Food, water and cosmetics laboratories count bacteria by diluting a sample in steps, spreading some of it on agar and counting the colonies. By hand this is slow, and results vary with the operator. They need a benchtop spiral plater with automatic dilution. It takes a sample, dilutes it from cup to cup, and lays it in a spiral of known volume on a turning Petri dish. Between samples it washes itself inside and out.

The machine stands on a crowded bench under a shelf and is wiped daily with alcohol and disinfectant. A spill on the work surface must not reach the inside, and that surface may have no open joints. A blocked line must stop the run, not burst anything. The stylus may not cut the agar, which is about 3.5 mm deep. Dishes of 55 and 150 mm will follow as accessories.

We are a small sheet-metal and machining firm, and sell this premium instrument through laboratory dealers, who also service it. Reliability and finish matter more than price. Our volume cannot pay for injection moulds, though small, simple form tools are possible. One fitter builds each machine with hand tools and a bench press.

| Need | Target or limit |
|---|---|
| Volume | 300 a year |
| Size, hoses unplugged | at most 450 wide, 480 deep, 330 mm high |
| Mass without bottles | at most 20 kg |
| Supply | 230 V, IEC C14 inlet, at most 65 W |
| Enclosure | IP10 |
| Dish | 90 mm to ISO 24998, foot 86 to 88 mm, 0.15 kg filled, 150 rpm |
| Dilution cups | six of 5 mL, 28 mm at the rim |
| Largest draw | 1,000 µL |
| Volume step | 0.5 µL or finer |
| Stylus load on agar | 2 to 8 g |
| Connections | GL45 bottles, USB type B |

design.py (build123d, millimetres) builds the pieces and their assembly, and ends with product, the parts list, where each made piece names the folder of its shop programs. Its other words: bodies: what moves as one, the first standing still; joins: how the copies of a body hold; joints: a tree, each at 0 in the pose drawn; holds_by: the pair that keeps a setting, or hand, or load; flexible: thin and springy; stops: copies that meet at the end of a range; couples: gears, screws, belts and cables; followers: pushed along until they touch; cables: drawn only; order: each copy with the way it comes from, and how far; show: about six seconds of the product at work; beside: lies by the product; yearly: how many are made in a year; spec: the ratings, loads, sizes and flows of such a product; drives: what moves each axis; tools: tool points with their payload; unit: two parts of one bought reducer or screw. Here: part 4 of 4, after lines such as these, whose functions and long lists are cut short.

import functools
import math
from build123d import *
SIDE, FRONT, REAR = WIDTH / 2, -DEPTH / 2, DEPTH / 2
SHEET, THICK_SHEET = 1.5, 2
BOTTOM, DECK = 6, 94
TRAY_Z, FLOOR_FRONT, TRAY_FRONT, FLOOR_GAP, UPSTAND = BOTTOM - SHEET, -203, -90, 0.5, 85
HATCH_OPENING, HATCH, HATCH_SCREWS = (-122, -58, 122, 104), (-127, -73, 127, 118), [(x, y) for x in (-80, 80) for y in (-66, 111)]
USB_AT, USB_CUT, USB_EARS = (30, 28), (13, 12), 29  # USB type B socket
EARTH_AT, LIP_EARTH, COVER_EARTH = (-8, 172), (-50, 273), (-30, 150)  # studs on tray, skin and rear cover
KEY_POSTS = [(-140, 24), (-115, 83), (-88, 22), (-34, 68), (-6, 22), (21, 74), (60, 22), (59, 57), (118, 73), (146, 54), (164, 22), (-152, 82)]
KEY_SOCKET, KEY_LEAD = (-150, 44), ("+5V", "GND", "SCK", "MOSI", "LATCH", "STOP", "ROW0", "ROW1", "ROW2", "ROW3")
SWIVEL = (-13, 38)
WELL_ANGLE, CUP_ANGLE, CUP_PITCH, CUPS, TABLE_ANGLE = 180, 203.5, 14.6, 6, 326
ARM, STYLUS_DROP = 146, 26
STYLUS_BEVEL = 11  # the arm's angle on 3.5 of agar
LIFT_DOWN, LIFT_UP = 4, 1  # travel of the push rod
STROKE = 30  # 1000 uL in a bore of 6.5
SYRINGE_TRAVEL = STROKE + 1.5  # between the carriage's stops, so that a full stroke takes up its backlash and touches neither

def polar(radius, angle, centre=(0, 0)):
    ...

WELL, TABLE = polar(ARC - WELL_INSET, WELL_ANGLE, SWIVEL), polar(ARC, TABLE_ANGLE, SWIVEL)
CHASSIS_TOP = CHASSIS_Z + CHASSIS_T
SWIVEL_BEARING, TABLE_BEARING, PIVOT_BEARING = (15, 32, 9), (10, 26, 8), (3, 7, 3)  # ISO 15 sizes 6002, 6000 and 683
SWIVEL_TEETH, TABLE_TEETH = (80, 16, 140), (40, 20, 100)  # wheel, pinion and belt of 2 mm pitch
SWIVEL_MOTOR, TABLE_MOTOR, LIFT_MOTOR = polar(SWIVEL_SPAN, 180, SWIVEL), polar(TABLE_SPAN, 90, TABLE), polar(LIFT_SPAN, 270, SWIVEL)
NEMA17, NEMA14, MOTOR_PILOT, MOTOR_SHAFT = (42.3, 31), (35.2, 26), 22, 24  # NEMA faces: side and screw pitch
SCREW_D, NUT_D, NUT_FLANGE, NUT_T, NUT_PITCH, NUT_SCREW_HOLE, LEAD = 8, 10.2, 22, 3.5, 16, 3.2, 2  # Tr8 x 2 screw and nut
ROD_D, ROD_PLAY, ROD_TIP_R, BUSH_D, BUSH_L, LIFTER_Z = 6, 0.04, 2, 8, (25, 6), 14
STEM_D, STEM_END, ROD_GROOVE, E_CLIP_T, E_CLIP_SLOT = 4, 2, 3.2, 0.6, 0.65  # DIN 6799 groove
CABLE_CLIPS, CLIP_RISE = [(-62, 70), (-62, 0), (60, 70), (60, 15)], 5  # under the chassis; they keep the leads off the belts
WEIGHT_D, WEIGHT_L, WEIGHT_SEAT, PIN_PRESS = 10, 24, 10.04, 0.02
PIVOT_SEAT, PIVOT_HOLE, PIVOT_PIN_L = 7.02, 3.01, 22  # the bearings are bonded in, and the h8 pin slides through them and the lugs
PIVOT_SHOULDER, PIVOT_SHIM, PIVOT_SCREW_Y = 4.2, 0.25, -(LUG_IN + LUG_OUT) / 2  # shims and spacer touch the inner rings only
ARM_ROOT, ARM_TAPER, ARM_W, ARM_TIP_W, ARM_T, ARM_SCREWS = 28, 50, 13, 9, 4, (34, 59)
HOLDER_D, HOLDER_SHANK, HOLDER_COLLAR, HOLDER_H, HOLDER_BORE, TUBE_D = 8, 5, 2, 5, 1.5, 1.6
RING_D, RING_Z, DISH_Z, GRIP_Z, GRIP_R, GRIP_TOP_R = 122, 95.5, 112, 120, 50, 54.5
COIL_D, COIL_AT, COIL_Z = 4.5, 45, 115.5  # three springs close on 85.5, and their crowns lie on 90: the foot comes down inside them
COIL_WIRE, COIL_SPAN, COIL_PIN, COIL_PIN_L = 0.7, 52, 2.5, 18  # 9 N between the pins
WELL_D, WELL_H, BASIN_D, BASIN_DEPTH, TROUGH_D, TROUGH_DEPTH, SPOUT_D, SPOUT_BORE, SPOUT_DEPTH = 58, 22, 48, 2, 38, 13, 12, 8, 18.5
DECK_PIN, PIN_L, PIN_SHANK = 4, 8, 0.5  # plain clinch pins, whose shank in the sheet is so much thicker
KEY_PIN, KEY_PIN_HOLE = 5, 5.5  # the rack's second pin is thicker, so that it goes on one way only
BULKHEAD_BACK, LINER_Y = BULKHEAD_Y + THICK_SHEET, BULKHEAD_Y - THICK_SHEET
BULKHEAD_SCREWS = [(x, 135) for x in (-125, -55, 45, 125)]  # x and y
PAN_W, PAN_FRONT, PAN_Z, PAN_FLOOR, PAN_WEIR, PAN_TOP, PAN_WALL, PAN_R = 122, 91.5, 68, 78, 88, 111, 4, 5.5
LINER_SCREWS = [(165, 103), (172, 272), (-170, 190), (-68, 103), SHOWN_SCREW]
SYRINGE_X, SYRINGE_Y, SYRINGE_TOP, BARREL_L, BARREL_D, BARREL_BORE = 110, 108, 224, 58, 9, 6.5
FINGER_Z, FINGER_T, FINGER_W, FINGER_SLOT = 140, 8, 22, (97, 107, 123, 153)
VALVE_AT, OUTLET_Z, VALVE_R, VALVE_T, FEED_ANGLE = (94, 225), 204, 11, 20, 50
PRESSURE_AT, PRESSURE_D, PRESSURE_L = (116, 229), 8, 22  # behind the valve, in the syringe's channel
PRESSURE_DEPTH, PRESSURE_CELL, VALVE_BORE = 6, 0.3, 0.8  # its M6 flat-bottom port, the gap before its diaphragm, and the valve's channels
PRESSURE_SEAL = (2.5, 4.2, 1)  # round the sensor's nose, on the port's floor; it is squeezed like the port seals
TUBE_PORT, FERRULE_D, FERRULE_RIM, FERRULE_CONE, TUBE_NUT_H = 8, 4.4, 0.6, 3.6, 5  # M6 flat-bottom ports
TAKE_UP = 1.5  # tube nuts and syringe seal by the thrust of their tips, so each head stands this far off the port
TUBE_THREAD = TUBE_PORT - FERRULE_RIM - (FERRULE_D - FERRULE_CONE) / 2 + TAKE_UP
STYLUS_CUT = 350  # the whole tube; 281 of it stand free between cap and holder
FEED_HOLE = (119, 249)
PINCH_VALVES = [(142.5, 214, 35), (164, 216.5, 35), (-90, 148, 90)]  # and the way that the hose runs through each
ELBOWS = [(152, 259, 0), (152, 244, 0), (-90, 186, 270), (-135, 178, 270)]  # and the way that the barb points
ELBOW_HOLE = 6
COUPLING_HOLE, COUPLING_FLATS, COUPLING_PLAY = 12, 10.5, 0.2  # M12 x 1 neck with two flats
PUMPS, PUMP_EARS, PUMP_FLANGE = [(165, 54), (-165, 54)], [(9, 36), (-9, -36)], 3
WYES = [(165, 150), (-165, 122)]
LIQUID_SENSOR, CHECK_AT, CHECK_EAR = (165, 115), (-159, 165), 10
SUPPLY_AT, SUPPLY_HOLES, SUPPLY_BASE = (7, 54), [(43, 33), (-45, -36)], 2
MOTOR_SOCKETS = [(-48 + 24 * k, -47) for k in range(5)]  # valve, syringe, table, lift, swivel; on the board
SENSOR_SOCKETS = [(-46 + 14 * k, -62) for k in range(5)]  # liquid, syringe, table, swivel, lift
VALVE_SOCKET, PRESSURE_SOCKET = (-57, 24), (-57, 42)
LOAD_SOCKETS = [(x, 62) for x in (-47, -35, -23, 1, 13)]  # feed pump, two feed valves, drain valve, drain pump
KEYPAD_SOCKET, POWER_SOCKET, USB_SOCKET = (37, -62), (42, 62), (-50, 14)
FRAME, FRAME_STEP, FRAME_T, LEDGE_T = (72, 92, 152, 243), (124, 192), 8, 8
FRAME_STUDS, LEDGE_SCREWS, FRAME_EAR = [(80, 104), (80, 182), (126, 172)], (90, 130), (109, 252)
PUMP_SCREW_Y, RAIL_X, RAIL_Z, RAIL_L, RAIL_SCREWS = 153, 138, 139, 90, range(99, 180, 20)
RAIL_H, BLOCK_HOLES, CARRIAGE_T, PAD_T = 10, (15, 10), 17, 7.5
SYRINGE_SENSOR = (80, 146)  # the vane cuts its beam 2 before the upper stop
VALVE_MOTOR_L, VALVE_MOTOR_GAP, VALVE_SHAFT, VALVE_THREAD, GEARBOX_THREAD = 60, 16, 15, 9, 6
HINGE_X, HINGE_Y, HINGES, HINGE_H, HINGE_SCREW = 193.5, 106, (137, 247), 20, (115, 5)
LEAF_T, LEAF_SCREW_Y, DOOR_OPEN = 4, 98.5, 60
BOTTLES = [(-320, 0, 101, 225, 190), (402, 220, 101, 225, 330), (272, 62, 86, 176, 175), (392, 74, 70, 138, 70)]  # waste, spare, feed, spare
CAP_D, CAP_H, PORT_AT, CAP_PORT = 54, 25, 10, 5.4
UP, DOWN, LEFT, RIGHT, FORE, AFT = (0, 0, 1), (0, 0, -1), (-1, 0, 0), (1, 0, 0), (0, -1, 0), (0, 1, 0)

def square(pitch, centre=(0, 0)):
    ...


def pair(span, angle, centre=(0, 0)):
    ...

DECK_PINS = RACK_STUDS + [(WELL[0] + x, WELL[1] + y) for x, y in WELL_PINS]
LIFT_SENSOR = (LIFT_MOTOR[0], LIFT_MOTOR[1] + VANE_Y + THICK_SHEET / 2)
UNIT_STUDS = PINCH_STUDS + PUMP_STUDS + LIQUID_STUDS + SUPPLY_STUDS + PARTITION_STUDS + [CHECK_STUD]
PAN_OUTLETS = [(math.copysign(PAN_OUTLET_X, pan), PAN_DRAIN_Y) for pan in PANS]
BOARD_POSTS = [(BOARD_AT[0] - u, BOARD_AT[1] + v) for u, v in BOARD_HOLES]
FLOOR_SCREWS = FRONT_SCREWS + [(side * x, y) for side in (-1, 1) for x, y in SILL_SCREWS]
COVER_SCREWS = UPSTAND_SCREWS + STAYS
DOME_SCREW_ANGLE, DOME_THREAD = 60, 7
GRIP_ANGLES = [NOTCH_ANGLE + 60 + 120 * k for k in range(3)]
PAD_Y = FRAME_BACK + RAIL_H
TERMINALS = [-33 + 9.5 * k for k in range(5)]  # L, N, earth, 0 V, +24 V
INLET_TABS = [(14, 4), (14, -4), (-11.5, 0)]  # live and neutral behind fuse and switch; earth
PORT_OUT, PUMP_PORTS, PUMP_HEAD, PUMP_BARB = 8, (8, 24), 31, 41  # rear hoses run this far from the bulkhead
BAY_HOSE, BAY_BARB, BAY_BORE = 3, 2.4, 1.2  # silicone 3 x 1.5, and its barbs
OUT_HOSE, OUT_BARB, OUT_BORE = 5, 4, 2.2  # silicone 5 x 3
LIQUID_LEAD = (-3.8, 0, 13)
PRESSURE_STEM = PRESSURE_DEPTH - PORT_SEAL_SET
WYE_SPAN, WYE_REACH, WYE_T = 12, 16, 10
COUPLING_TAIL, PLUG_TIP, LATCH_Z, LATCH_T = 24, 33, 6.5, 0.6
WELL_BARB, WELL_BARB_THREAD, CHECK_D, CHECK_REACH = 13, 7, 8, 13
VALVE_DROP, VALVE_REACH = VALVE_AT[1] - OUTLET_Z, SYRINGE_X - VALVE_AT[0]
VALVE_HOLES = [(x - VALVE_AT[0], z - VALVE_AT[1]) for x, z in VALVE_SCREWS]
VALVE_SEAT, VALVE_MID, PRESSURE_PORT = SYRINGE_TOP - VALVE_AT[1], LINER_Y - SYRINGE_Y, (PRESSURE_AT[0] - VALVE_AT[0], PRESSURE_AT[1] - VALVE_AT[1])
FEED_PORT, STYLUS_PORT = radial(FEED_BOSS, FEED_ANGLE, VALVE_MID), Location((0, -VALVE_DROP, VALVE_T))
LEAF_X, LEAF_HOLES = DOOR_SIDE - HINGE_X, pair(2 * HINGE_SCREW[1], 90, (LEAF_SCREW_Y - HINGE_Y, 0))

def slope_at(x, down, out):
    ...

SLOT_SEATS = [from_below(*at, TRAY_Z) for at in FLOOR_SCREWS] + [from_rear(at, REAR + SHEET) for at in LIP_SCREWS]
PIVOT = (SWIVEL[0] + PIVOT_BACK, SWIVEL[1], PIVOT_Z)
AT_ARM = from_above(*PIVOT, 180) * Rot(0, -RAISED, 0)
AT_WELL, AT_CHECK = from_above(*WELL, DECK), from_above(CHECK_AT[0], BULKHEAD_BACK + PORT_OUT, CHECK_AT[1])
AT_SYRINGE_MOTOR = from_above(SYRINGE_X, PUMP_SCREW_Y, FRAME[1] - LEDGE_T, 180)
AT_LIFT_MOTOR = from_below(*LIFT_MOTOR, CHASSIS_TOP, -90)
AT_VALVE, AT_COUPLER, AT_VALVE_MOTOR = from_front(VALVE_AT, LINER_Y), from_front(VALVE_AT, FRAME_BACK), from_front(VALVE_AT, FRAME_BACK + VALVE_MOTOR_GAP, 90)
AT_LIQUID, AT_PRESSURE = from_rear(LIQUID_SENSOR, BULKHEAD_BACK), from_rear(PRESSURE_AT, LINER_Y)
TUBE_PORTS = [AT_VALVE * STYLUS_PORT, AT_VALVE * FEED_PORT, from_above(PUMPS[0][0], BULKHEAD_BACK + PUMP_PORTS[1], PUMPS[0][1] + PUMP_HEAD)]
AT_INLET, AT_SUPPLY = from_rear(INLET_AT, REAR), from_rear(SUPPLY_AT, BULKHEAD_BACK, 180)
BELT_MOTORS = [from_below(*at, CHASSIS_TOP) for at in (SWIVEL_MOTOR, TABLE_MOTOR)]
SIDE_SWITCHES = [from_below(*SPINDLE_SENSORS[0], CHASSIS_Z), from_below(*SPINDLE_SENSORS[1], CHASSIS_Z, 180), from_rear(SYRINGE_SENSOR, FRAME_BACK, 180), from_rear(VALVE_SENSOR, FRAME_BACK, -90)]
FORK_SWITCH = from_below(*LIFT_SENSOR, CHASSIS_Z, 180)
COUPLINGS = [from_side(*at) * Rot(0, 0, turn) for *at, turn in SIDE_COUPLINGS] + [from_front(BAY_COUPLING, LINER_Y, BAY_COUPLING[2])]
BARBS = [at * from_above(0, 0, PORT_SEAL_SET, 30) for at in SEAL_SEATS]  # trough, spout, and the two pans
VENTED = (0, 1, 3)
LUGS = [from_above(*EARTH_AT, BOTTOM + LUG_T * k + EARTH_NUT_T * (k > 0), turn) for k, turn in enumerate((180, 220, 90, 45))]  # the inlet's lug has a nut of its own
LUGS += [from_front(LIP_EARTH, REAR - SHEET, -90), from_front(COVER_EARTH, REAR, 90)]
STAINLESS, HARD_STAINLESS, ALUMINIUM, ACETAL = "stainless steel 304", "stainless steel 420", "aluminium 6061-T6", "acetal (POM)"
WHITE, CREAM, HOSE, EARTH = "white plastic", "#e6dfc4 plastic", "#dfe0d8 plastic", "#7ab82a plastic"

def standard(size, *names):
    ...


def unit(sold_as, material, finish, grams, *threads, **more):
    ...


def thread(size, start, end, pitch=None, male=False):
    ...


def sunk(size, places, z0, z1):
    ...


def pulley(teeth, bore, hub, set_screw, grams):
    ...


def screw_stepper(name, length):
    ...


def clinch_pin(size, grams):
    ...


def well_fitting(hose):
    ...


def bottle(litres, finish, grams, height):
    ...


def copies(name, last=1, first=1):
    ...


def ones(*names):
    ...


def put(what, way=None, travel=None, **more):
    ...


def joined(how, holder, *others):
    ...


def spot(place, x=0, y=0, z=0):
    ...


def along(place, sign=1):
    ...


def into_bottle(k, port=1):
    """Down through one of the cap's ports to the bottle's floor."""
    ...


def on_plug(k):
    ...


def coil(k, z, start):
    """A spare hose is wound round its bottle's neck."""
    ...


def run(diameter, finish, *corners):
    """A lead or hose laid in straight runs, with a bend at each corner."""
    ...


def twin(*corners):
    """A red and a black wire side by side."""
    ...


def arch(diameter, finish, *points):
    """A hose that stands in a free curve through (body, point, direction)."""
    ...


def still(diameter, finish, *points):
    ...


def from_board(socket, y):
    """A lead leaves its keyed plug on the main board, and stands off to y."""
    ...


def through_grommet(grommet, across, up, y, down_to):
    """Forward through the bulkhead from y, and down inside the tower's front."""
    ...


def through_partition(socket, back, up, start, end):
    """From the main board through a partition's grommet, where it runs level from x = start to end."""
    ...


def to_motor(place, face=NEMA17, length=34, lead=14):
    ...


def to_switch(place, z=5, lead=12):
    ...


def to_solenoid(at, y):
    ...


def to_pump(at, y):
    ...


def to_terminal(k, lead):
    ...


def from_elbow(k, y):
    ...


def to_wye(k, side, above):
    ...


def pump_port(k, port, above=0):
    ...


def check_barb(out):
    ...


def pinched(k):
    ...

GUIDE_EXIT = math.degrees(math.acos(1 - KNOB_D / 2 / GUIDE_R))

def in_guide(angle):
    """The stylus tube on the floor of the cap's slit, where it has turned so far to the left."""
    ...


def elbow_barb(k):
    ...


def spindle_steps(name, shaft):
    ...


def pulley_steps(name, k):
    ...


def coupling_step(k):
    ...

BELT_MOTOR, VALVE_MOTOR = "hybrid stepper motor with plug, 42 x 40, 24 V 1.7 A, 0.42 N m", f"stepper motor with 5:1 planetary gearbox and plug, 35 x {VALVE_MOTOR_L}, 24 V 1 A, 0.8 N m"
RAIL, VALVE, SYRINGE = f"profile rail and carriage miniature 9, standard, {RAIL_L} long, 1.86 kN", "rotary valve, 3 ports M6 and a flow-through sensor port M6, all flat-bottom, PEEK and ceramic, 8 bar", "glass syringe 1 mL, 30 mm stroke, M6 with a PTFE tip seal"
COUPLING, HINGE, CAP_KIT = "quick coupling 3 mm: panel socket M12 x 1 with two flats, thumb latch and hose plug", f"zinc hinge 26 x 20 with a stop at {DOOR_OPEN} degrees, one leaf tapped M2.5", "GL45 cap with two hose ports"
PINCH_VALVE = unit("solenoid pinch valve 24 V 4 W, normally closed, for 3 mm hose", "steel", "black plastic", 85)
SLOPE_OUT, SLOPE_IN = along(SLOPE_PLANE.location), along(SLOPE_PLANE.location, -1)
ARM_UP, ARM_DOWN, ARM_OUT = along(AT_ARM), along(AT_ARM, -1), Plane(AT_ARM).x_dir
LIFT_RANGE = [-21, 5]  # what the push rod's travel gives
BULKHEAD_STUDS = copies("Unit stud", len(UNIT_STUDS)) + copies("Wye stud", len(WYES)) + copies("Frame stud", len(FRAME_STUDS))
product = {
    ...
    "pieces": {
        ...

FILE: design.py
        **standard("ISO4762 M3x10", "Motor screw", "Carriage screw"),
        **standard("ISO4762 M3x12", "Syringe motor screw"),
        **standard("ISO4762 M3x20", "Valve screw", "Nut screw"),
        **standard("ISO4762 M3x25", "Valve motor screw"),
        **standard("ISO4762 M4x12", "Chassis screw", "Flange screw"),
        **standard("ISO4762 M4x16", "Ledge screw"),
        **standard("ISO10642 M3x8", "Dome screw"),
        **standard("TAPPING 2.9x9.5", "Pan screw"),
        **standard("ISO4026 M2.5x3", "Pivot screw"),
        **standard("ISO4026 M3x4", "Pinion screw", "Coupler screw"),
        **standard("ISO4026 M4x6", "Wheel screw"),
        **standard("ISO4026 M4x8", "Hub screw"),
        **standard("ISO4032 M4", "Earth nut"),
        **standard("ISO10511 M3", "Unit nut"),
        **standard("ISO10511 M4", "Earth lock nut", "Frame nut"),
        **standard("ISO7089 M4", "Stop washer"),
        **standard(f"DIN6799 {ROD_GROOVE}", "Rod clip"),
        **standard(f"ISO2338 {COIL_PIN}x{COIL_PIN_L}", "Spring pin"),
        **standard(f"ISO2338 3x{PIVOT_PIN_L}", "Pivot pin"),
        **standard("ISO2338 4x10", "Drive pin"),
        **standard("BEARING 6002", "Swivel bearing outer", "Swivel bearing inner"),
        **standard("BEARING 6000", "Table bearing outer", "Table bearing inner"),
        **standard("BEARING 683", "Pivot bearing outer", "Pivot bearing inner"),
        "Housing screw": unit("flanged button head screw ISO 7380-2 M4 x 8, stainless", STAINLESS, "stainless steel", 1.4, thread(4, (0, 0, 0), (0, 0, -8), male=True)),
        "Housing washer": unit("large washer ISO7093 M4, 12 x 1, stainless", STAINLESS, "stainless steel", 0.8),
        "Deck pin": clinch_pin(DECK_PIN, 0.9),
        "Key pin": clinch_pin(KEY_PIN, 1.4),
        "Foot": {"bought": f"FOOT 20x{TRAY_Z}"},
        "Grommet": unit("rubber grommet for a 20 mm hole, 20 x 15, 2 mm panel", "rubber", "black rubber", 2, flexible=True),
        "Hose grommet": unit("rubber grommet for a 6 mm hole, 6 x 3, 2 mm panel", "rubber", "black rubber", 0.3, flexible=True),
        "Drain grommet": unit("rubber grommet for an 8 mm hole, 8 x 5, 1.5 mm panel", "rubber", "black rubber", 0.4, flexible=True),
        "Sill seal": unit(f"self-adhesive closed-cell silicone sponge strip 6 x 3, {PAN_W} long", "foam", "grey rubber", 0.7),
        "Port seal": unit("flat seal 5 x 8 x 1, EPDM", "rubber EPDM", "black rubber", 0.04),
        "Pivot shim": unit(f"bearing shim 3 x {PIVOT_SHOULDER} x {PIVOT_SHIM}", STAINLESS, "stainless steel", 0.01),
        "Motor spacer": unit(f"round spacer for M3, 6 x {VALVE_MOTOR_GAP}", "aluminium", "aluminium", 0.9),
        "Swivel circlip": unit("bore circlip DIN 472 32 x 1.2, groove 33.7 x 1.3", "spring steel", "blackened steel", 2.3, flexible=True),
        "Table circlip": unit("bore circlip DIN 472 26 x 1.2, groove 27.2 x 1.3", "spring steel", "blackened steel", 1.6, flexible=True),
        "Swivel wave washer": unit("wave spring washer 15 x 22 x 0.25, for 15 mm shaft, 35 N", "spring steel", "bright steel", 0.4, flexible=True),
        "Table wave washer": unit("wave spring washer 10 x 16 x 0.2, for 10 mm shaft, 30 N", "spring steel", "bright steel", 0.2, flexible=True),
        "Lower bush": unit(f"flanged plain bush 6 x 8 x {BUSH_L[0]}, flange 12, plastic", ACETAL, "grey plastic", 0.9),
        "Upper bush": unit(f"flanged plain bush 6 x 8 x {BUSH_L[1]}, flange 12, plastic", ACETAL, "grey plastic", 0.3),
        "Counterweight": unit(f"tungsten alloy rod, ground, {WEIGHT_D} x {WEIGHT_L}", "tungsten alloy", "ground steel", 33.6),
        "Cable clip": unit("self-adhesive clip for a 3 mm lead, 12 x 12", "PA6", WHITE, 0.4),
        "Swivel wheel": pulley(SWIVEL_TEETH[0], SWIVEL_BEARING[0], 28, 4, 52),
        "Table wheel": pulley(TABLE_TEETH[0], TABLE_BEARING[0], 22, 4, 16),
        "Swivel pinion": pulley(SWIVEL_TEETH[1], 5, 13, 3, 4),
        "Table pinion": pulley(TABLE_TEETH[1], 5, 16, 3, 6),
        "Swivel belt": unit("timing belt round-tooth 2 mm, 6 wide, endless, 280 long, 140 teeth", "rubber", "black rubber", 2.1, flexible=True),
        "Table belt": unit("timing belt round-tooth 2 mm, 6 wide, endless, 200 long, 100 teeth", "rubber", "black rubber", 1.5, flexible=True),
        "Belt motor": unit(BELT_MOTOR, "laminated steel", "black paint", 276, *sunk(3, square(NEMA17[1]), 0, -4.5)),
        "Belt motor shaft": unit(BELT_MOTOR, "stainless steel 303", "ground steel", 4),
        "Valve motor": unit(VALVE_MOTOR, "laminated steel", "black paint", 296, *sunk(3, square(NEMA14[1]), 0, -GEARBOX_THREAD)),
        "Valve motor shaft": unit(VALVE_MOTOR, "stainless steel 303", "ground steel", 4),
        **screw_stepper("Lift", 40),
        **screw_stepper("Syringe", 100),
        "Rail": unit(RAIL, "bearing steel", "ground steel", 34),
        "Rail block": unit(RAIL, "bearing steel", "ground steel", 16, *sunk(3, square(BLOCK_HOLES[::-1]), RAIL_H, RAIL_H - 3)),
        "Home switch": unit("slotted optical switch 5 V, side slot 5 mm, with plug", "PBT-GF30", "black plastic", 3),
        "Fork switch": unit("slotted optical switch 5 V, upright slot 5 mm, with plug", "PBT-GF30", "black plastic", 3),
        "Liquid sensor": unit("optical liquid sensor for 3 mm clear tube, 5 V, with amplifier and switched NPN output, with lead", "PBT-GF30", "black plastic", 4),
        "Pressure sensor": unit("pressure sensor M6, flush diaphragm, sealing at its nose, 0 to 16 bar, bears 50 bar, 5 V, 0.5 to 4.5 V, with lead", "stainless steel 316", "stainless steel", 8,
                                thread(6, (0, 0, 0), (0, 0, -PRESSURE_STEM), male=True)),
        "Sensor seal": unit("flat seal {} x {} x {}, EPDM".format(*PRESSURE_SEAL), "rubber EPDM", "black rubber", 0.01),
        "Valve": unit(VALVE, "PEEK", "#d9d4bf plastic", 30, *sunk(3, VALVE_HOLES, -THICK_SHEET, VALVE_THREAD), *sunk(6, [PRESSURE_PORT], 0, PRESSURE_DEPTH), *[thread(6, spot(at), spot(at, z=-TUBE_PORT)) for at in (STYLUS_PORT, FEED_PORT)],
                      thread(6, (VALVE_REACH, VALVE_SEAT, VALVE_MID), (VALVE_REACH, VALVE_SEAT + 5, VALVE_MID))),
        "Tube nut": unit(f"flangeless nut M6 for 1.6 mm tube, thread {TUBE_THREAD:g} long, 8 across flats", "PEEK", "#d9d4bf plastic", 0.6, thread(6, (0, 0, 0), (0, 0, -TUBE_THREAD), male=True)),
        "Ferrule": unit("flangeless ferrule for 1.6 mm tube, for an M6 flat-bottom port", "PTFE", WHITE, 0.04),
        "Valve rotor": unit(VALVE, "ceramic", WHITE, 5),
        "Syringe barrel": unit(SYRINGE, "glass", "clear", 6, thread(6, (0, 0, 5), (0, 0, -TAKE_UP), male=True)),
        "Plunger": unit(SYRINGE, "stainless steel 316", "stainless steel", 14, thread(3, (0, 0, FINGER_Z + FINGER_T - SYRINGE_TOP), (0, 0, FINGER_Z + FINGER_T - SYRINGE_TOP + 8))),
        "Thumb screw": unit("knurled thumb screw M3 x 14, low, head 12 x 2.5", "stainless steel 303", "stainless steel", 3, thread(3, (0, 0, 0), (0, 0, -14), male=True)),
        "Stylus": unit(f"PTFE tube 1.6 x 0.8, from a length of {STYLUS_CUT}, cut at {STYLUS_BEVEL} degrees and marked on its long side", "PTFE", WHITE, 0.2),
        "Feed valve": PINCH_VALVE,
        "Drain valve": PINCH_VALVE,
        "Feed pump": unit("micro diaphragm liquid pump 24 V 4 W, 100 mL/min, 3 bar, outlet M6 flat-bottom", "PP", "grey plastic", 110, thread(6, (0, PUMP_HEAD, PUMP_PORTS[1]), (0, PUMP_HEAD - TUBE_PORT, PUMP_PORTS[1]))),
        "Pump": unit("micro diaphragm liquid pump 24 V 4 W, 100 mL/min", "PP", "grey plastic", 110),
        "Check clip": unit(f"screw-on pipe clip for {CHECK_D} mm", "PA6", WHITE, 0.6, flexible=True),
        "Check valve": unit("duckbill check valve for 3 mm hose, opens at 0.15 bar", "PP", WHITE, 1),
        "Wye": unit("Y connector for 3 mm hose, with fixing hole", "PP", WHITE, 2),
        "Elbow": unit("bulkhead elbow M6 for 3 mm hose", "PP", "#e0cf9a plastic", 1.5, thread(ELBOW_HOLE, (0, 0, 0), (0, 0, -10), male=True)),
        "Elbow nut": unit("panel nut M6, 9 across flats", "PP", WHITE, 0.2, thread(ELBOW_HOLE, (0, 0, 0), (0, 0, 3))),
        "Coupling": unit(COUPLING, "PP", CREAM, 3, thread(COUPLING_HOLE, (0, 0, 0), (0, 0, -11), 1, True)),
        "Coupling latch": unit(COUPLING, "stainless steel 316", "stainless steel", 1),
        "Coupling plug": unit(COUPLING, "PP", CREAM, 2),
        "Spare plug": unit("hose plug for a 3 mm quick coupling", "PP", CREAM, 2),
        "Coupling nut": unit("panel nut M12 x 1, 15 across flats", "stainless steel 303", "stainless steel", 2, thread(COUPLING_HOLE, (0, 0, 0), (0, 0, 3), 1)),
        "Trough barb": well_fitting(OUT_HOSE),
        "Spout barb": well_fitting(BAY_HOSE),
        "Pan barb": well_fitting(OUT_HOSE),
        "Grip spring": unit(f"extension spring {COIL_WIRE} x {COIL_D}, stainless, 47 free and {COIL_SPAN + COIL_PIN:g} fitted inside its eyes, 9 N", "stainless spring steel 301", "stainless steel", 2.3, flexible=True),
        "Supply": unit("enclosed power supply 24 V 50 W, 2.2 A, 99 x 82 x 30", "aluminium", "aluminium", 230),
        "Mains inlet": unit("IEC appliance inlet with switch and fuse T1.6 A, C14, 10 A, snap-in, 1.5 mm", "PA6", "black plastic", 28),
        "USB socket": unit("USB type B panel socket with lead", "PVC", "black plastic", 15, *sunk(3, pair(USB_EARS, 0), 0, 5)),
        "Earth lug": unit("ring terminal M4, 1 mm2", "copper", "tin", 0.6),
        "Hinge": unit(HINGE, "zinc", "black paint", 9),
        "Hinge leaf": unit(HINGE, "zinc", "black paint", 5, *[thread(2.5, (LEAF_X, y, z), (LEAF_X + LEAF_T, y, z)) for y, z in LEAF_HOLES]),
        "Door magnet": unit("block magnet 10 x 10 x 10, black epoxy coated", "neodymium", "black plastic", 7.5),
        "Keeper magnet": unit("block magnet 10 x 10 x 4", "neodymium", "nickel", 3),
        "Large bottle": bottle(1, "clear", 570, BOTTLES[0][3]),
        "Amber bottle": bottle(0.5, "#4a1206 plastic", 370, BOTTLES[2][3]),
        "Small bottle": bottle(0.25, "clear", 220, BOTTLES[3][3]),
        "Bottle cap": unit(CAP_KIT, "PP", "#1238a8 plastic", 32, thread(45, (0, 0, 4 - CAP_H), (0, 0, 0), 4)),
        "Vent nut": unit(CAP_KIT, "PP", "#c81e32 plastic", 4),
        "Vent filter": unit("vent filter 25 mm, PTFE 0.2 um, on a stem", "PP", HOSE, 4),
    },
    "bodies": {
        "frame": ["Tray-1"],
        "head": ones("Hollow shaft", "Swivel sleeve", "Swivel wave washer", "Swivel disc", "Swivel wheel", "Wheel screw", "Head", "Hub screw", "Dome", "Dome screw", "Pivot pin", "Lower bush", "Upper bush")
        + ones("Pivot screw", "Pivot spacer") + copies("Pivot shim", 2) + copies("Swivel bearing inner", 2) + copies("Pivot bearing inner", 2),
        "arm": ones("Rocker", "Counterweight", "Arm", "Stylus holder", "Stylus", "Keel screw", "Arm screw") + copies("Pivot bearing outer", 2),
        "push rod": ones("Push rod", "Relief spring", "Rod clip", "Lifter", "Lift nut") + copies("Lifter screw", 2),
        "table": ones("Table spindle", "Table sleeve", "Table wave washer", "Table disc", "Table wheel", "Table hub", "Dish ring") + ["Wheel screw-2", "Hub screw-2"]
        + copies("Table bearing inner", 2) + copies("Drive pin", 3) + copies("Grip spring", 3) + copies("Spring pin", 6),
        "carriage": ones("Carriage", "Rail block", "Syringe nut", "Plunger", "Thumb screw") + copies("Carriage screw", 4) + copies("Nut screw", 2),
        "valve rotor": ones("Valve rotor", "Valve coupler", "Coupler screw", "Valve motor shaft"),
        "swivel rotor": ones("Belt motor shaft", "Swivel pinion", "Pinion screw"),
        "table rotor": ["Belt motor shaft-2", "Table pinion-1", "Pinion screw-2"],
        "lift rotor": ["Lift screw-1"],
        "syringe rotor": ["Syringe screw-1"],
        "door": ones("Door", "Door handle", "Door magnet") + copies("Hinge leaf", 2) + copies("Leaf screw", 4),
    },
    "joins": [
        *joined("weld", "Skin-1", "Right cheek-1", "Left cheek-1"),  # TIG butt seams, ground and polished
        *joined("press", "Skin-1", *copies("Clinch nut", 2), *copies("Clinch nut", 11, 9), *copies("Deck pin", len(DECK_PINS)), "Key pin-1", *copies("Key standoff", len(KEY_POSTS)), "Panel stud-1"),
        *joined("snap", "Skin-1", *ones("Swivel seal", "Table seal")),
        *joined("press", "Left cheek-1", *copies("Clinch nut", 5, 3)),
        *joined("press", "Right cheek-1", *copies("Clinch nut", 8, 6), *copies("Hinge nut", 4)),
        *joined("press", "Tray-1", *copies("Clinch nut", 14, 12), *copies("Hatch nut", len(HATCH_SCREWS)), "Earth stud-1"),
        *joined("press", "Rear cover-1", "Panel stud-2"),
        *joined("press", "Bulkhead-1", *copies("Clinch nut", 18, 15), *copies("Liner nut", len(LINER_SCREWS)), *copies("Board standoff", len(BOARD_POSTS)), *BULKHEAD_STUDS),
        *joined("snap", "Bulkhead-1", *copies("Grommet", 2), "Hose grommet-1"),
        *joined("snap", "Tray-1", "Mains inlet-1", *copies("Drain grommet", 2)),
        *[[f"Grommet-{k + 2}", f"Partition-{k}", "snap"] for k in (1, 2)],
        *joined("clamp", "Check clip-1", "Check valve-1"),
        *joined("snap", "Push rod-1", "Rod clip-1"),
        *joined("glue", "Front floor-1", *copies("Foot", 2)),
        *joined("glue", "Tray-1", *copies("Foot", 4, 3)),
        *joined("glue", "Chassis-1", *copies("Cable clip", len(CABLE_CLIPS))),
        *joined("glue", "Rocker-1", "Counterweight-1", *copies("Pivot bearing outer", 2)),
        *joined("glue", "Skin-1", "Window film-1", "Keeper magnet-1", *copies("Sill seal", 2)),
        *joined("glue", "Window film-1", "Keypad-1"),
        *joined("glue", "Door-1", "Door handle-1"),
        *joined("glue", "Door handle-1", "Door magnet-1"),
        *joined("press", "Dish ring-1", *copies("Spring pin", 6)),
        *joined("rests", "Skin-1", "Rack-1", "Well-1"),
        *joined("rests", "Table hub-1", "Dish ring-1"),
        *joined("press", "Swivel housing-1", *copies("Swivel bearing outer", 2), "Swivel seal-1"),
        *joined("press", "Table housing-1", *copies("Table bearing outer", 2), "Table seal-1"),
        *joined("snap", "Swivel housing-1", "Swivel circlip-1"),
        *joined("snap", "Table housing-1", "Table circlip-1"),
        *joined("press", "Hollow shaft-1", *copies("Swivel bearing inner", 2), "Lower bush-1", "Upper bush-1"),
        *joined("press", "Table spindle-1", *copies("Table bearing inner", 2)),
        *joined("press", "Stylus holder-1", "Arm-1", "Stylus-1"),
        *joined("press", "Stylus nut-1", "Tube guide-1"),
        *joined("press", "Table hub-1", *copies("Drive pin", 3)),
        *[[f"Vent filter-{n}", f"Vent nut-{k + 1}", "press"] for n, k in enumerate(VENTED, 1)],
    ],
    "joints": [
        {"name": "swivel", "type": "hinge", "on": "frame", "moves": "head", "at": [*SWIVEL, DECK], "axis": UP, "range": [-10, 190]},
        {"name": "lift", "type": "slide", "on": "frame", "moves": "push rod", "at": [*SWIVEL, DECK], "axis": UP, "range": [-LIFT_DOWN, LIFT_UP]},
        {"name": "arm", "type": "hinge", "on": "head", "moves": "arm", "at": PIVOT, "axis": AFT, "range": LIFT_RANGE},
        {"name": "table", "type": "hinge", "on": "frame", "moves": "table", "at": [*TABLE, DECK], "axis": UP},
        {"name": "syringe", "type": "slide", "on": "frame", "moves": "carriage", "at": [RAIL_X, PAD_Y, FINGER_Z], "axis": UP, "range": [-SYRINGE_TRAVEL, 0]},
        {"name": "valve", "type": "hinge", "on": "frame", "moves": "valve rotor", "at": [VALVE_AT[0], LINER_Y, VALVE_AT[1]], "axis": FORE, "range": [-120, 120]},
        {"name": "swivel rotor", "type": "hinge", "on": "frame", "moves": "swivel rotor", "at": [*SWIVEL_MOTOR, CHASSIS_TOP], "axis": UP},
        {"name": "table rotor", "type": "hinge", "on": "frame", "moves": "table rotor", "at": [*TABLE_MOTOR, CHASSIS_TOP], "axis": UP},
        {"name": "lift rotor", "type": "hinge", "on": "frame", "moves": "lift rotor", "at": [*LIFT_MOTOR, CHASSIS_TOP], "axis": UP},
        {"name": "syringe rotor", "type": "hinge", "on": "frame", "moves": "syringe rotor", "at": [SYRINGE_X, PUMP_SCREW_Y, FRAME[1]], "axis": UP},
        {"name": "door", "type": "hinge", "on": "frame", "moves": "door", "at": [HINGE_X, HINGE_Y, HINGES[0]], "axis": UP, "range": [0, DOOR_OPEN], "holds_by": "hand"},  # its magnet holds it shut
    ],
    "stops": [
        {"joint": "lift", "at": -LIFT_DOWN, "between": ["Lifter-1", "Stop washer-1"]},
        {"joint": "lift", "at": LIFT_UP, "between": ["Lifter-1", "Lift post-1"]},
        {"joint": "syringe", "at": 0, "between": ["Carriage-1", "Pump frame-1"]},
        {"joint": "syringe", "at": -SYRINGE_TRAVEL, "between": ["Carriage-1", "Pump frame-1"]},
        {"joint": "door", "at": 0, "between": ["Door magnet-1", "Skin-1"]},
        {"joint": "door", "at": DOOR_OPEN, "between": ["Hinge leaf-1", "Hinge-1"]},
    ],
    "couples": [
        {"follows": "swivel rotor", "drive": "swivel", "between": ["Swivel pinion-1", "Swivel wheel-1"], "belt": "Swivel belt-1"},
        {"follows": "table rotor", "drive": "table", "between": ["Table pinion-1", "Table wheel-1"], "belt": "Table belt-1"},
        {"follows": "lift rotor", "drive": "lift", "ratio": -360 / LEAD, "between": ["Lift screw-1", "Lift nut-1"], "unit": True},
        {"follows": "syringe rotor", "drive": "syringe", "ratio": -360 / LEAD, "between": ["Syringe screw-1", "Syringe nut-1"], "unit": True},
    ],
    "followers": [{"joint": "arm", "between": ["Rocker-1", "Push rod-1"], "toward": -1}],

    # The drivers' currents give the peaks: swivel 0.85 A through 5:1 and table 1 A through 2:1, each 40 N in its belt; lift and syringe 1 A on a lead of 2; valve 0.6 A through 5:1.
    "drives": [
        {"joint": "swivel", "by": ["Belt motor-1", "Belt motor shaft-1"], "rated": 0.5, "peak": 1, "speed": 180},
        {"joint": "lift", "by": ["Lift motor-1", "Lift screw-1"], "rated": 60, "peak": 90, "speed": 8},
        {"joint": "table", "by": ["Belt motor-2", "Belt motor shaft-2"], "rated": 0.25, "peak": 0.5, "speed": 900},
        {"joint": "syringe", "by": ["Syringe motor-1", "Syringe screw-1"], "rated": 60, "peak": 90, "speed": 20},
        {"joint": "valve", "by": ["Valve motor-1", "Valve motor shaft-1"], "rated": 0.3, "peak": 0.5, "speed": 240},
    ],
    "tools": [{"on": "Stylus-1", "at": spot(AT_ARM, ARM, 0, -STYLUS_DROP), "payload_kg": 0.002}, {"on": "Dish ring-1", "at": [*TABLE, DISH_Z], "payload_kg": 0.15}],
    # Mains, 100 to 240 V, 0.65 A at most: inlet, with its fuse and two-pole switch, to the supply's L and N; earth to the tray's stud, and from there to the supply's case, the skin and the rear cover.
    # Bulkhead, chassis, front floor and hatch are earthed by their screws into bare metal.
    # 24 V, 2.2 A: supply to the main board, through its fuse to five stepper drivers (1 A a phase at most, chopped; 0.8 A from the rail together) and to the driver of two pumps and three pinch valves (0.17 A each).
    # 5 V, 0.5 A: converter on the main board, to the controller, five home switches (one on each axis), the liquid sensor, the pressure sensor and the key board.
    # The syringe's channel runs across the pressure sensor's face. The controller stops the syringe at 6 bar, so that a blocked stylus never brings the valve to its 8.
    # Each motor, switch and sensor has a sheathed lead, each pump and pinch valve two wires, with a keyed plug on the main board. Every motor stands still, so no lead crosses a joint.
    # Mains and boards lie in the dry cell between the partitions; only 24 V and 5 V leads pass into the wet cells, through grommets.
    # The stop key has a core of its own in the key board's lead: it puts all five drivers to sleep, and interrupts the controller, which stops the pumps.
    "cables": [
        *[run(2, colour, spot(AT_INLET, *INLET_TABS[k], -32), spot(AT_INLET, *INLET_TABS[k], -47), (-49, 162, SUPPLY_AT[1] + TERMINALS[k]), *to_terminal(k, 8.5)) for k, colour in enumerate(("brown plastic", "blue plastic"))],
        run(2, EARTH, spot(AT_INLET, *INLET_TABS[2], -32), spot(AT_INLET, *INLET_TABS[2], -40), spot(LUGS[0], 46, 0, 2), spot(LUGS[0], 16, 0, 2)),
        run(2, EARTH, spot(LUGS[1], 16, 0, 2), spot(LUGS[1], 26, 0, 2), (-56, 155, 12), *to_terminal(2, 15.5)),
        run(2, EARTH, spot(LUGS[2], 16, 0, 2), spot(LUGS[2], 30, 0, 2), (EARTH_AT[0], 202, 70), spot(LUGS[4], 160, 0, 2), spot(LUGS[4], 16, 0, 2)),
        run(2, EARTH, spot(LUGS[3], 16, 0, 2), spot(LUGS[3], 26, 0, 2), (5, 198, 225), spot(LUGS[5], 75, 0, 2), spot(LUGS[5], 16, 0, 2)),
        *[run(1.8, colour, *from_board((POWER_SOCKET[0] + 4 * k - 2, POWER_SOCKET[1]), 152 + 4 * k), (-68 - 3 * k, 152 + 4 * k, 235), (-68 - 3 * k, 152 + 4 * k, 100), *to_terminal(4 - k, 19.5 + 3 * k))
          for k, colour in enumerate(("red plastic", "black plastic"))],
        run(3.5, "grey plastic", *through_partition(MOTOR_SOCKETS[0], 1, -1, 41, 132), *to_motor(AT_VALVE_MOTOR, NEMA14, VALVE_MOTOR_L, 13.4)),
        run(3.5, "grey plastic", *through_partition(MOTOR_SOCKETS[1], 0, 0, 17, SYRINGE_X), *to_motor(AT_SYRINGE_MOTOR, lead=16)),
        run(3.5, "grey plastic", *from_board(MOTOR_SOCKETS[2], 162), *through_grommet(1, 1, 1, 162, 85), (52, 80, 85), *to_motor(BELT_MOTORS[1], length=40, lead=20)),
        run(3.5, "grey plastic", *from_board(MOTOR_SOCKETS[3], 160), *through_grommet(0, 1, 1, 160, 79), (-58, 60, 79), *to_motor(AT_LIFT_MOTOR, lead=17)),
        run(3.5, "grey plastic", *from_board(MOTOR_SOCKETS[4], 156), (-55, 156, 118), *through_grommet(0, -1, 1, 156, 85), (-52, 80, 85), *to_motor(BELT_MOTORS[0], length=40)),
        run(2.5, "black plastic", *through_partition(SENSOR_SOCKETS[0], -1, -1, 30, 150), spot(AT_LIQUID, *LIQUID_LEAD[:2], 45), spot(AT_LIQUID, *LIQUID_LEAD)),
        run(2.5, "black plastic", *through_partition(SENSOR_SOCKETS[1], 0, -1, 25, 73), (73, 176, SYRINGE_SENSOR[1]), (62.9, 152, SYRINGE_SENSOR[1]), *to_switch(SIDE_SWITCHES[2], lead=8.1)),
        run(2.5, "black plastic", *from_board(SENSOR_SOCKETS[2], 153), *through_grommet(1, 1, -1, 153, 39), (60, 92, 39), (60, 0, 39), (30, -14, 39), *to_switch(SIDE_SWITCHES[1], lead=18)),
        run(2.5, "black plastic", *from_board(SENSOR_SOCKETS[3], 153), *through_grommet(1, -1, -1, 153, 39), (54, 88, 39), *to_switch(SIDE_SWITCHES[0], lead=15)),
        run(2.5, "black plastic", *from_board(SENSOR_SOCKETS[4], 167), *through_grommet(0, -1, -1, 167, 39), (-62, 92, 39), (-62, LIFT_SENSOR[1], 39), *to_switch(FORK_SWITCH, 1.5)),
        run(2.5, "black plastic", *through_partition(VALVE_SOCKET, 1, 1, 49, 73), (73, 180, 268), *to_switch(SIDE_SWITCHES[3], lead=13)),
        run(2.5, "black plastic", *through_partition(PRESSURE_SOCKET, 1, 0, 32, PRESSURE_AT[0]), spot(AT_PRESSURE, z=62), spot(AT_PRESSURE, z=PRESSURE_L)),
        run(4, "grey plastic", *from_board(KEYPAD_SOCKET, 178), *through_grommet(0, 1, -1, 178, 62), (-71, 70, 62), (-71, -98, 62), (KEY_SOCKET[0], -104, 36), spot(slope_at(*KEY_SOCKET, -48)), spot(slope_at(*KEY_SOCKET, -15))),
        run(3, "black plastic", *from_board(USB_SOCKET, 156), (52, 156, 180), (52, 156, 70), (USB_AT[0], 160, USB_AT[1]), (USB_AT[0], REAR - SHEET - 26, USB_AT[1])),
        *twin(*through_partition(LOAD_SOCKETS[0], 0, 1, 44, 170), *to_pump(PUMPS[0], 176)),
        *twin(*through_partition(LOAD_SOCKETS[1], -1, 1, 28, PINCH_VALVES[0][0]), *to_solenoid(PINCH_VALVES[0], 172)),
        *twin(*through_partition(LOAD_SOCKETS[2], -1, 0, 16, PINCH_VALVES[1][0]), *to_solenoid(PINCH_VALVES[1], 172)),
        *twin(*through_partition(LOAD_SOCKETS[3], -1, 0, -8, PINCH_VALVES[2][0]), *to_solenoid(PINCH_VALVES[2], 172)),
        *twin(*through_partition(LOAD_SOCKETS[4], 1, 0, -20, PUMPS[1][0]), *to_pump(PUMPS[1], 180)),
        # Feed: bottle, coupling, pinch valve, wye, liquid sensor, pump, valve, stylus. From the pump on it is PTFE tube with a nut and ferrule at each port. Each hose is pushed over its barb, and is drawn to the barb's tip
        still(OUT_HOSE, HOSE, (spot(COUPLINGS[0], z=PLUG_TIP), RIGHT), ((275, 112, 182), (1, 0.2, 0)), ((297, 118, 205), UP), ((289, 88, 241), (-0.2, -1, 0)), *into_bottle(2, -1)),
        still(OUT_HOSE, HOSE, (spot(COUPLINGS[1], z=PLUG_TIP), RIGHT), ((258, 126, 167), (1, 0.6, 0.4)), ((274, 128, 205), (0, -0.3, 1)), ((266, 88, 240), FORE), *into_bottle(2)),
        still(OUT_HOSE, HOSE, *on_plug(0), ((392, 188, 280), (1, -0.4, -0.3)), ((426, 180, 236), DOWN), *coil(1, 186, -100), ((362, 208, 240), UP), ((390, 202, 285), (1, 0.4, 0.1)), *into_bottle(1)),
        still(OUT_HOSE, HOSE, *on_plug(1), ((412, 34, 150), DOWN), *coil(3, 100, -100), ((350, 78, 150), UP), ((373, 97, 198), (1, 0, 0.1)), *into_bottle(3)),
        still(BAY_HOSE, HOSE, (spot(COUPLINGS[0], z=-COUPLING_TAIL), LEFT), ((150, 108, 199), UP), *pinched(1), ((177, 109, 233), UP), (elbow_barb(1), LEFT)),
        still(BAY_HOSE, HOSE, (spot(COUPLINGS[1], z=-COUPLING_TAIL), LEFT), ((130, 108, 192), UP), *pinched(0), ((168, 101, 229), (1, 0, 0.7)), ((180, 106, 246), UP), (elbow_barb(0), LEFT)),
        run(BAY_HOSE, HOSE, *from_elbow(0, 174), (175, 174, 230), (175, 174, 188), *to_wye(0, 1, 18)),
        run(BAY_HOSE, HOSE, *from_elbow(1, 168), (154, 168, 186), *to_wye(0, -1, 18)),
        run(BAY_HOSE, HOSE, (WYES[0][0], BULKHEAD_BACK + PORT_OUT, WYES[0][1] - WYE_REACH), pump_port(0, 0)),
        run(TUBE_D, HOSE, spot(TUBE_PORTS[2], z=-TUBE_PORT), spot(TUBE_PORTS[2], z=40), (126, 160, 185), (FEED_HOLE[0], 160, FEED_HOLE[1]), (FEED_HOLE[0], SYRINGE_Y, FEED_HOLE[1]),
            spot(TUBE_PORTS[1], z=TAKE_UP + TUBE_NUT_H + 3), spot(TUBE_PORTS[1], z=-TUBE_PORT)),
        # This line and the stylus are one tube, which stands free from the cap to the holder; its middle points only shape the arch
        arch(TUBE_D, WHITE, ("frame", spot(TUBE_PORTS[0], z=-TUBE_PORT), FORE), *[in_guide(angle) for angle in (0, GUIDE_EXIT / 2, GUIDE_EXIT)], ("head", (-54, 34, 263), (-1, -0.1, 0.15)),
             ("arm", (-109, 36, 227), ARM_DOWN[:1] + (0, ARM_DOWN[2])), ("arm", spot(AT_ARM, ARM, 0, ARM_T / 2 + HOLDER_H + 1), ARM_DOWN)),
        # Drain: the trough through the bay's coupling and the check valve, the spout through its pinch valve; then wye, pump, side coupling, waste bottle
        run(OUT_HOSE, HOSE, *[spot(BARBS[0], z=WELL_BARB + out) for out in (0, 4.5)], *[spot(COUPLINGS[3], z=PLUG_TIP + out) for out in (8, 0)]),
        still(BAY_HOSE, HOSE, (spot(BARBS[1], z=WELL_BARB), along(BARBS[1])), ((-100, 86, 121), (0.3, 1, 0.6)), *pinched(2), (elbow_barb(2), UP)),
        run(BAY_HOSE, HOSE, *from_elbow(2, 149), (-171, 149, 216), *to_wye(1, -1, 55)),
        run(BAY_HOSE, HOSE, *[spot(COUPLINGS[3], z=-COUPLING_TAIL - out) for out in (0, 14)], (CHECK_AT[0], 156, 160), (CHECK_AT[0], 156, 192), check_barb(CHECK_REACH + 14), check_barb(CHECK_REACH)),
        run(BAY_HOSE, HOSE, check_barb(-CHECK_REACH), to_wye(1, 1, 0)[1]),
        run(BAY_HOSE, HOSE, (WYES[1][0], BULKHEAD_BACK + PORT_OUT, WYES[1][1] - WYE_REACH), pump_port(1, 0)),
        run(BAY_HOSE, HOSE, pump_port(1, 1), pump_port(1, 1, 22), (ELBOWS[3][0], 172, 140), *from_elbow(3, 172)[::-1]),
        still(BAY_HOSE, HOSE, (elbow_barb(3), DOWN), ((-150, 108, 138), (-1, 0, -0.3)), (spot(COUPLINGS[2], z=-COUPLING_TAIL), LEFT)),
        still(OUT_HOSE, HOSE, (spot(COUPLINGS[2], z=PLUG_TIP), LEFT), ((-300, 102, 130), (-1, -0.2, -0.3)), ((-335, 80, 70), DOWN), ((-278, 52, 24), (1, -0.3, -0.3)), ((-238, 34, 14), RIGHT), ((-208, 30, 70), UP),
              ((-240, 15, 175), (-0.2, -0.1, 1)), ((-258, -8, 262), (-0.4, -0.4, 1)), ((-292, -28, 286), (-1, -0.2, 0.1)), ((-324, -20, 283), (-0.6, 0.8, -0.4)), *into_bottle(0)),
        *[run(OUT_HOSE, HOSE, spot(at, z=WELL_BARB), spot(at, z=WELL_BARB + 10), (*outlet, 19), (*outlet, 2)) for at, outlet in zip(BARBS[2:], PAN_OUTLETS)],
    ],
    "order": [
        {"group": "swivel spindle", "steps": [*spindle_steps("Swivel", "Hollow shaft-1"), put("Lower bush-1", DOWN, 30), put("Upper bush-1", UP, 10)]},
        {"group": "table spindle", "steps": spindle_steps("Table", "Table spindle-1")},
        {"group": "lifter", "steps": [put("Lifter-1"), put("Relief spring-1", UP, 30), put("Push rod-1", UP, 30), put("Rod clip-1", LEFT, 15)]},
        {"group": "chassis", "steps": [
            put("Chassis-1"), *pulley_steps("Swivel", 1), *pulley_steps("Table", 2),
            put(["Belt motor-1", "Belt motor shaft-1"], UP, 85), put(["Belt motor-2", "Belt motor shaft-2"], UP, 85), put(ones("Lift motor", "Lift screw", "Lift nut"), UP, 100), put(copies("Motor screw", 12), DOWN, 40),
            put(ones("Swivel pinion", "Table pinion"), DOWN, 30), put(copies("Pinion screw", 2), AFT, 60), put(ones("Swivel belt", "Table belt"), in_place="wound"),
            put("Home switch-1", path=[[12, 0, 0], [0, 0, -40]]), put("Home switch-2", path=[[-12, 0, 0], [0, 0, -40]]), put("Fork switch-1", DOWN, 40), put(copies("Switch screw", 4) + copies("Switch screw", 10, 9), DOWN, 40),
            put(["Lift post-1", *copies("Cable clip", len(CABLE_CLIPS))], DOWN, 40), put("@lifter", DOWN, 110), put("Stop washer-1", DOWN, 10), put("Lift post screw-1", DOWN, 45),
            put(copies("Lifter screw", 2), DOWN, 20), put(copies("Chassis post", 4), DOWN, 40), put(copies("Chassis screw", 4), UP, 80)]},
        {"group": "syringe motor", "steps": [put("Pump ledge-1"), put(ones("Syringe motor", "Syringe screw"), DOWN, 120), put(copies("Syringe motor screw", 4), UP, 110)]},
        {"group": "valve motor", "steps": [put(ones("Valve motor", "Valve motor shaft")), put("Valve coupler-1", FORE, 20), put("Coupler screw-1", UP, 15)]},
        {"group": "syringe drive", "steps": [
            put("Pump frame-1"), put(ones("Rail", "Rail block"), AFT, 60), put([*copies("Rail screw", 2), "Rail screw-5"], AFT, 60), put(copies("Rail screw", 4, 3), AFT, 60, aside={"Rail block-1": [0, 0, -35]}),
            put("Carriage-1", AFT, 80), put(copies("Carriage screw", 4), AFT, 50), put("Syringe nut-1", DOWN, 60), put(copies("Nut screw", 2), UP, 110), put("@syringe motor", DOWN, 120), put(copies("Ledge screw", 2), DOWN, 50),
            put("Home switch-3", path=[[-12, 0, 0], [0, 60, 0]]), put(copies("Switch screw", 6, 5), AFT, 60),
            put(copies("Motor spacer", 4), AFT, 60), put("@valve motor", AFT, 80), put(copies("Valve motor screw", 4), FORE, 40), put("Home switch-4", UP, 25), put(copies("Switch screw", 8, 7), AFT, 90)]},
        {"group": "valve", "steps": [
            put(ones("Valve", "Valve rotor")), put(ones("Syringe barrel", "Plunger"), DOWN, 45), put("Sensor seal-1", AFT, 20), put("Pressure sensor-1", AFT, 20),
            put("Ferrule-2", along(TUBE_PORTS[1]), 15), put("Tube nut-1", along(TUBE_PORTS[1]), 15)]},
        {"group": "feed pump", "steps": [put("Feed pump-1"), put("Ferrule-3", UP, 15), put("Tube nut-2", UP, 15)]},
        *[{"group": f"pan {k}", "steps": [put(f"Drip pan-{k}"), put(f"Port seal-{k + 2}", DOWN, 10), put(f"Pan barb-{k}", DOWN, 15)]} for k in (1, 2)],
        *[{"group": f"partition {k}", "steps": [put(f"Partition-{k}"), put(f"Grommet-{k + 2}", RIGHT, 10)]} for k in (1, 2)],
        {"group": "bulkhead", "steps": [
            put("Bulkhead-1"), put(copies("Clinch nut", 18, 15), path=[[0, 0, 4], [0, 20, 0]]), put(copies("Liner nut", len(LINER_SCREWS)), AFT, 30),
            put(copies("Board standoff", len(BOARD_POSTS)) + BULKHEAD_STUDS, FORE, 25), put(copies("Grommet", 2) + ["Hose grommet-1"], FORE, 10),
            put(ones("Pump liner", "Drain liner"), FORE, 20), put(copies("Liner screw", len(LINER_SCREWS)), FORE, 40), put("@pan 1", DOWN, 50), put("@pan 2", DOWN, 50), put(copies("Pan screw", 4), AFT, 40),
            put(copies("Stay", 2), AFT, 30), put(copies("Stay screw", 2), FORE, 45),
            put("@syringe drive", AFT, 110), put(copies("Frame nut", len(FRAME_STUDS)), AFT, 100), put("@valve", FORE, 45), put(copies("Valve screw", 2), AFT, 100), put("Thumb screw-1", path=[[0, 0, -15], [0, -30, 0]]),
            put(copies("Feed valve", 2) + ["Drain valve-1"], AFT, 110), put(copies("Elbow", 4), FORE, 50), put(copies("Elbow nut", 4), AFT, 90),
            *[put(group, AFT, 95) for group in ("@feed pump", "@partition 1", "@partition 2")], put(copies("Wye", 2) + ones("Pump", "Liquid sensor", "Check clip", "Supply"), AFT, 90),
            put(copies("Unit nut", len(UNIT_STUDS + WYES)), AFT, 95), put("Check valve-1", AFT, 90), put("Main board-1", AFT, 85), put(copies("Board screw", len(BOARD_POSTS)), AFT, 90)]},
        {"group": "left cheek", "steps": [put("Left cheek-1"), put(copies("Clinch nut", 5, 3), path=[[0, 0, 4], [25, 0, 0]])]},
        {"group": "right cheek", "steps": [put("Right cheek-1"), put(copies("Clinch nut", 8, 6), path=[[0, 0, 4], [-25, 0, 0]]), put(copies("Hinge nut", 4), LEFT, 30)]},
        {"group": "housing", "steps": [
            put("Skin-1"), put(copies("Clinch nut", 2), path=[[0, 0, 4], [0, 30, 0], [0, 0, -20]]), put(copies("Clinch nut", 11, 9), path=[[0, -8, 0], [0, 0, -280]]), put("Panel stud-1", AFT, 15),
            put(copies("Deck pin", len(DECK_PINS)) + ["Key pin-1"], DOWN, 100), put(copies("Key standoff", len(KEY_POSTS)), SLOPE_OUT, 15), put("@right cheek", RIGHT, 30), put("@left cheek", LEFT, 30),
            *[put(part, path=[[0, -12, 0], [0, 0, -290]]) for part in ("Earth lug-5", "Earth lock nut-2")], put(["Keeper magnet-1", *copies("Sill seal", 2)], AFT, 130), put("Window film-1", SLOPE_OUT, 10), put("Keypad-1", SLOPE_OUT, 10),
            put(ones("Swivel seal", "Table seal"), UP, 200), put("Key board-1", path=[[12 * v for v in SLOPE_IN], [0, 420, 0]]), put(copies("Key board screw", len(KEY_POSTS)), path=[[10 * v for v in SLOPE_IN], [0, 410, 0]])]},
        {"group": "arm and holder", "steps": [put("Arm-1"), put("Stylus holder-1", ARM_UP, 15)]},  # on a bench press, the arm's tip on a bored anvil
        {"group": "arm", "steps": [
            put("Rocker-1"), put(["Pivot bearing outer-1", "Pivot bearing inner-1"], AFT, 8), put("Pivot spacer-1", FORE, 15), put(["Pivot bearing outer-2", "Pivot bearing inner-2"], FORE, 8), put("Counterweight-1", FORE, 25),
            put("@arm and holder", ARM_UP, 15), put(ones("Keel screw", "Arm screw"), ARM_DOWN, 12)]},
        {"group": "head", "steps": [put("Head-1"), put("@arm", UP, 25), put(copies("Pivot shim", 2), UP, 25), put("Pivot pin-1", FORE, 50), put("Pivot screw-1", UP, 25)]},
        {"group": "dish ring", "steps": [
            put("Dish ring-1"), *[put(f"Grip spring-{k}", path=[[*polar(-14, angle), 0], [0, 0, 15]]) for k, angle in enumerate(GRIP_ANGLES, 1)], put(copies("Spring pin", 6), DOWN, 30)]},
        {"group": "table hub", "steps": [put("Table hub-1"), put(copies("Drive pin", 3), UP, 15)]},
        {"group": "well", "steps": [put("Well-1"), *[put(name, along(at), 15) for k, (fitting, at) in enumerate(zip(ones("Trough barb", "Spout barb"), BARBS), 1) for name in (f"Port seal-{k}", fitting)]]},
        {"group": "door", "steps": [put("Door-1"), put("Door handle-1", FORE, 10), put("Door magnet-1", FORE, 15), *[put([f"Hinge-{k}", f"Hinge leaf-{k}"], RIGHT, 15) for k in (1, 2)], put(copies("Leaf screw", 4), LEFT, 140)]},
        {"group": "rear cover", "steps": [put("Rear cover-1"), put("Panel stud-2", AFT, 15), put("Earth lug-6", FORE, 15), put("Earth lock nut-3", FORE, 15)]},
        put("Tray-1"), put(copies("Clinch nut", 14, 12), path=[[0, -6, 0], [0, 0, 20]]), put(copies("Hatch nut", len(HATCH_SCREWS)), UP, 85), put(["Earth stud-1", *copies("Foot", 4, 3)], DOWN, 20), put(copies("Drain grommet", 2), UP, 20),
        put("Mains inlet-1", AFT, 40), put("USB socket-1", path=[[0, -5, 0], [0, 0, 80]]), put(copies("USB screw", 2), AFT, 15),
        *[put(part, UP, 85) for part in ("Earth lug-1", "Earth nut-1", *copies("Earth lug", 4, 2), "Earth lock nut-1")],
        put("@chassis", UP, 90), put(copies("Post screw", 4), DOWN, 20), put("@bulkhead", UP, 130), put(copies("Tray screw", len(BULKHEAD_SCREWS)), DOWN, 20),
        # The deck's seals, wetted with alcohol, centre the housing on the spindles' necks; its screws are tightened where it then stands
        put("@housing", UP, 300), put(ones("Front floor", "Hatch"), DOWN, 20), put(copies("Housing washer", len(FLOOR_SCREWS)), DOWN, 20),
        put(copies("Housing screw", len(FLOOR_SCREWS)) + copies("Hatch screw", len(HATCH_SCREWS)) + copies("Foot", 2), DOWN, 20),
        # The side couplings' nuts take a deep socket, 21 across, whose ratchet stands out through the window; the bay's coupling goes in after them
        *[coupling_step(k) for k in (1, 2, 3)], put(copies("Coupling nut", 2), path=[[-25, 0, 0], [0, -330, 0]]), put("Coupling nut-3", path=[[25, 0, 0], [0, -330, 0]]), coupling_step(4), put("Coupling nut-4", AFT, 100),
        put("@rear cover", AFT, 15), put(copies("Cover screw", len(COVER_SCREWS)), AFT, 15), *[put(copies(name, len(SLOT_SEATS), len(FLOOR_SCREWS) + 1), AFT, 15) for name in ("Housing washer", "Housing screw")],
        # Head and table are turned by hand until their screws face the front, where the driver has room
        put("@head", UP, 200), put("Hub screw-1", path=[[0, 30, 0], [0, 0, 200]]),
        put("Dome-1", path=[[0, 0, 17], [170 * v for v in ARM_OUT]]), put("Dome screw-1", path=[[*polar(12, DOME_SCREW_ANGLE), 0], [0, 0, 200]]),
        put("@table hub", UP, 200), put("Hub screw-2", path=[[0, 32, 0], [0, 0, 200]]), put("@dish ring", UP, 200),
        put("@well", UP, 25), put("Rack-1", UP, 25), put("Stylus-1", ARM_UP, 160),
        put("@door", (1, -1, 0), 200), put(copies("Hinge screw", 4), RIGHT, 40), put("Ferrule-1", FORE, 330), put("Stylus nut-1", FORE, 330), put("Tube guide-1", FORE, 330),
        put(copies("Large bottle", 2) + ones("Amber bottle", "Small bottle"), UP, 300), *[put([f"Bottle cap-{k}", f"Vent nut-{k}"], UP, 200) for k in (1, 2, 3, 4)],
        put(copies("Vent filter", len(VENTED)), UP, 200), put(copies("Spare plug", 2), UP, 200),
    ],
    "beside": copies("Large bottle", 2) + ones("Amber bottle", "Small bottle"),
    "show": [
        {"move": {"swivel": CUP_ANGLE - WELL_ANGLE, "valve": 120}, "seconds": 0.5},
        {"move": {"lift": -3.9}, "seconds": 0.4},
        {"move": {"syringe": -STROKE}, "seconds": 0.7},
        {"move": {"lift": -1}, "seconds": 0.3},
        {"move": {"swivel": CUP_ANGLE + CUP_PITCH - WELL_ANGLE}, "seconds": 0.3},
        {"move": {"lift": -3.9}, "seconds": 0.3},
        {"move": {"syringe": 0}, "seconds": 0.4},
        {"move": {"syringe": -STROKE / 2}, "seconds": 0.3},
        {"move": {"lift": -1}, "seconds": 0.3},
        {"move": {"swivel": TABLE_ANGLE - WELL_ANGLE + 5}, "seconds": 0.7},
        {"move": {"lift": -2.8}, "seconds": 0.3},
        {"move": {"swivel": TABLE_ANGLE - WELL_ANGLE + 17, "table": 1440, "syringe": 3 - STROKE / 2}, "seconds": 2, "steady": True},
        {"move": {"lift": 0}, "seconds": 0.3},
        {"move": {"swivel": 0, "valve": 0}, "seconds": 0.9},
        {"move": {"lift": -3.9, "syringe": 0}, "seconds": 0.6},
    ],
    "spec": {"grams": 16600, "volts": 230, "watts": 65, "ip": 10, "flows": [
        {"of": "water", "bar": 0.3, "in": spot(AT_WELL, radius, 0, WELL_H - BASIN_DEPTH - 1), "out": spot(at, z=WELL_BARB - 1), "bore": bore} for radius, at, bore in zip(((TROUGH_D + SPOUT_D) / 4, 0), BARBS, (2, 1))]},
}
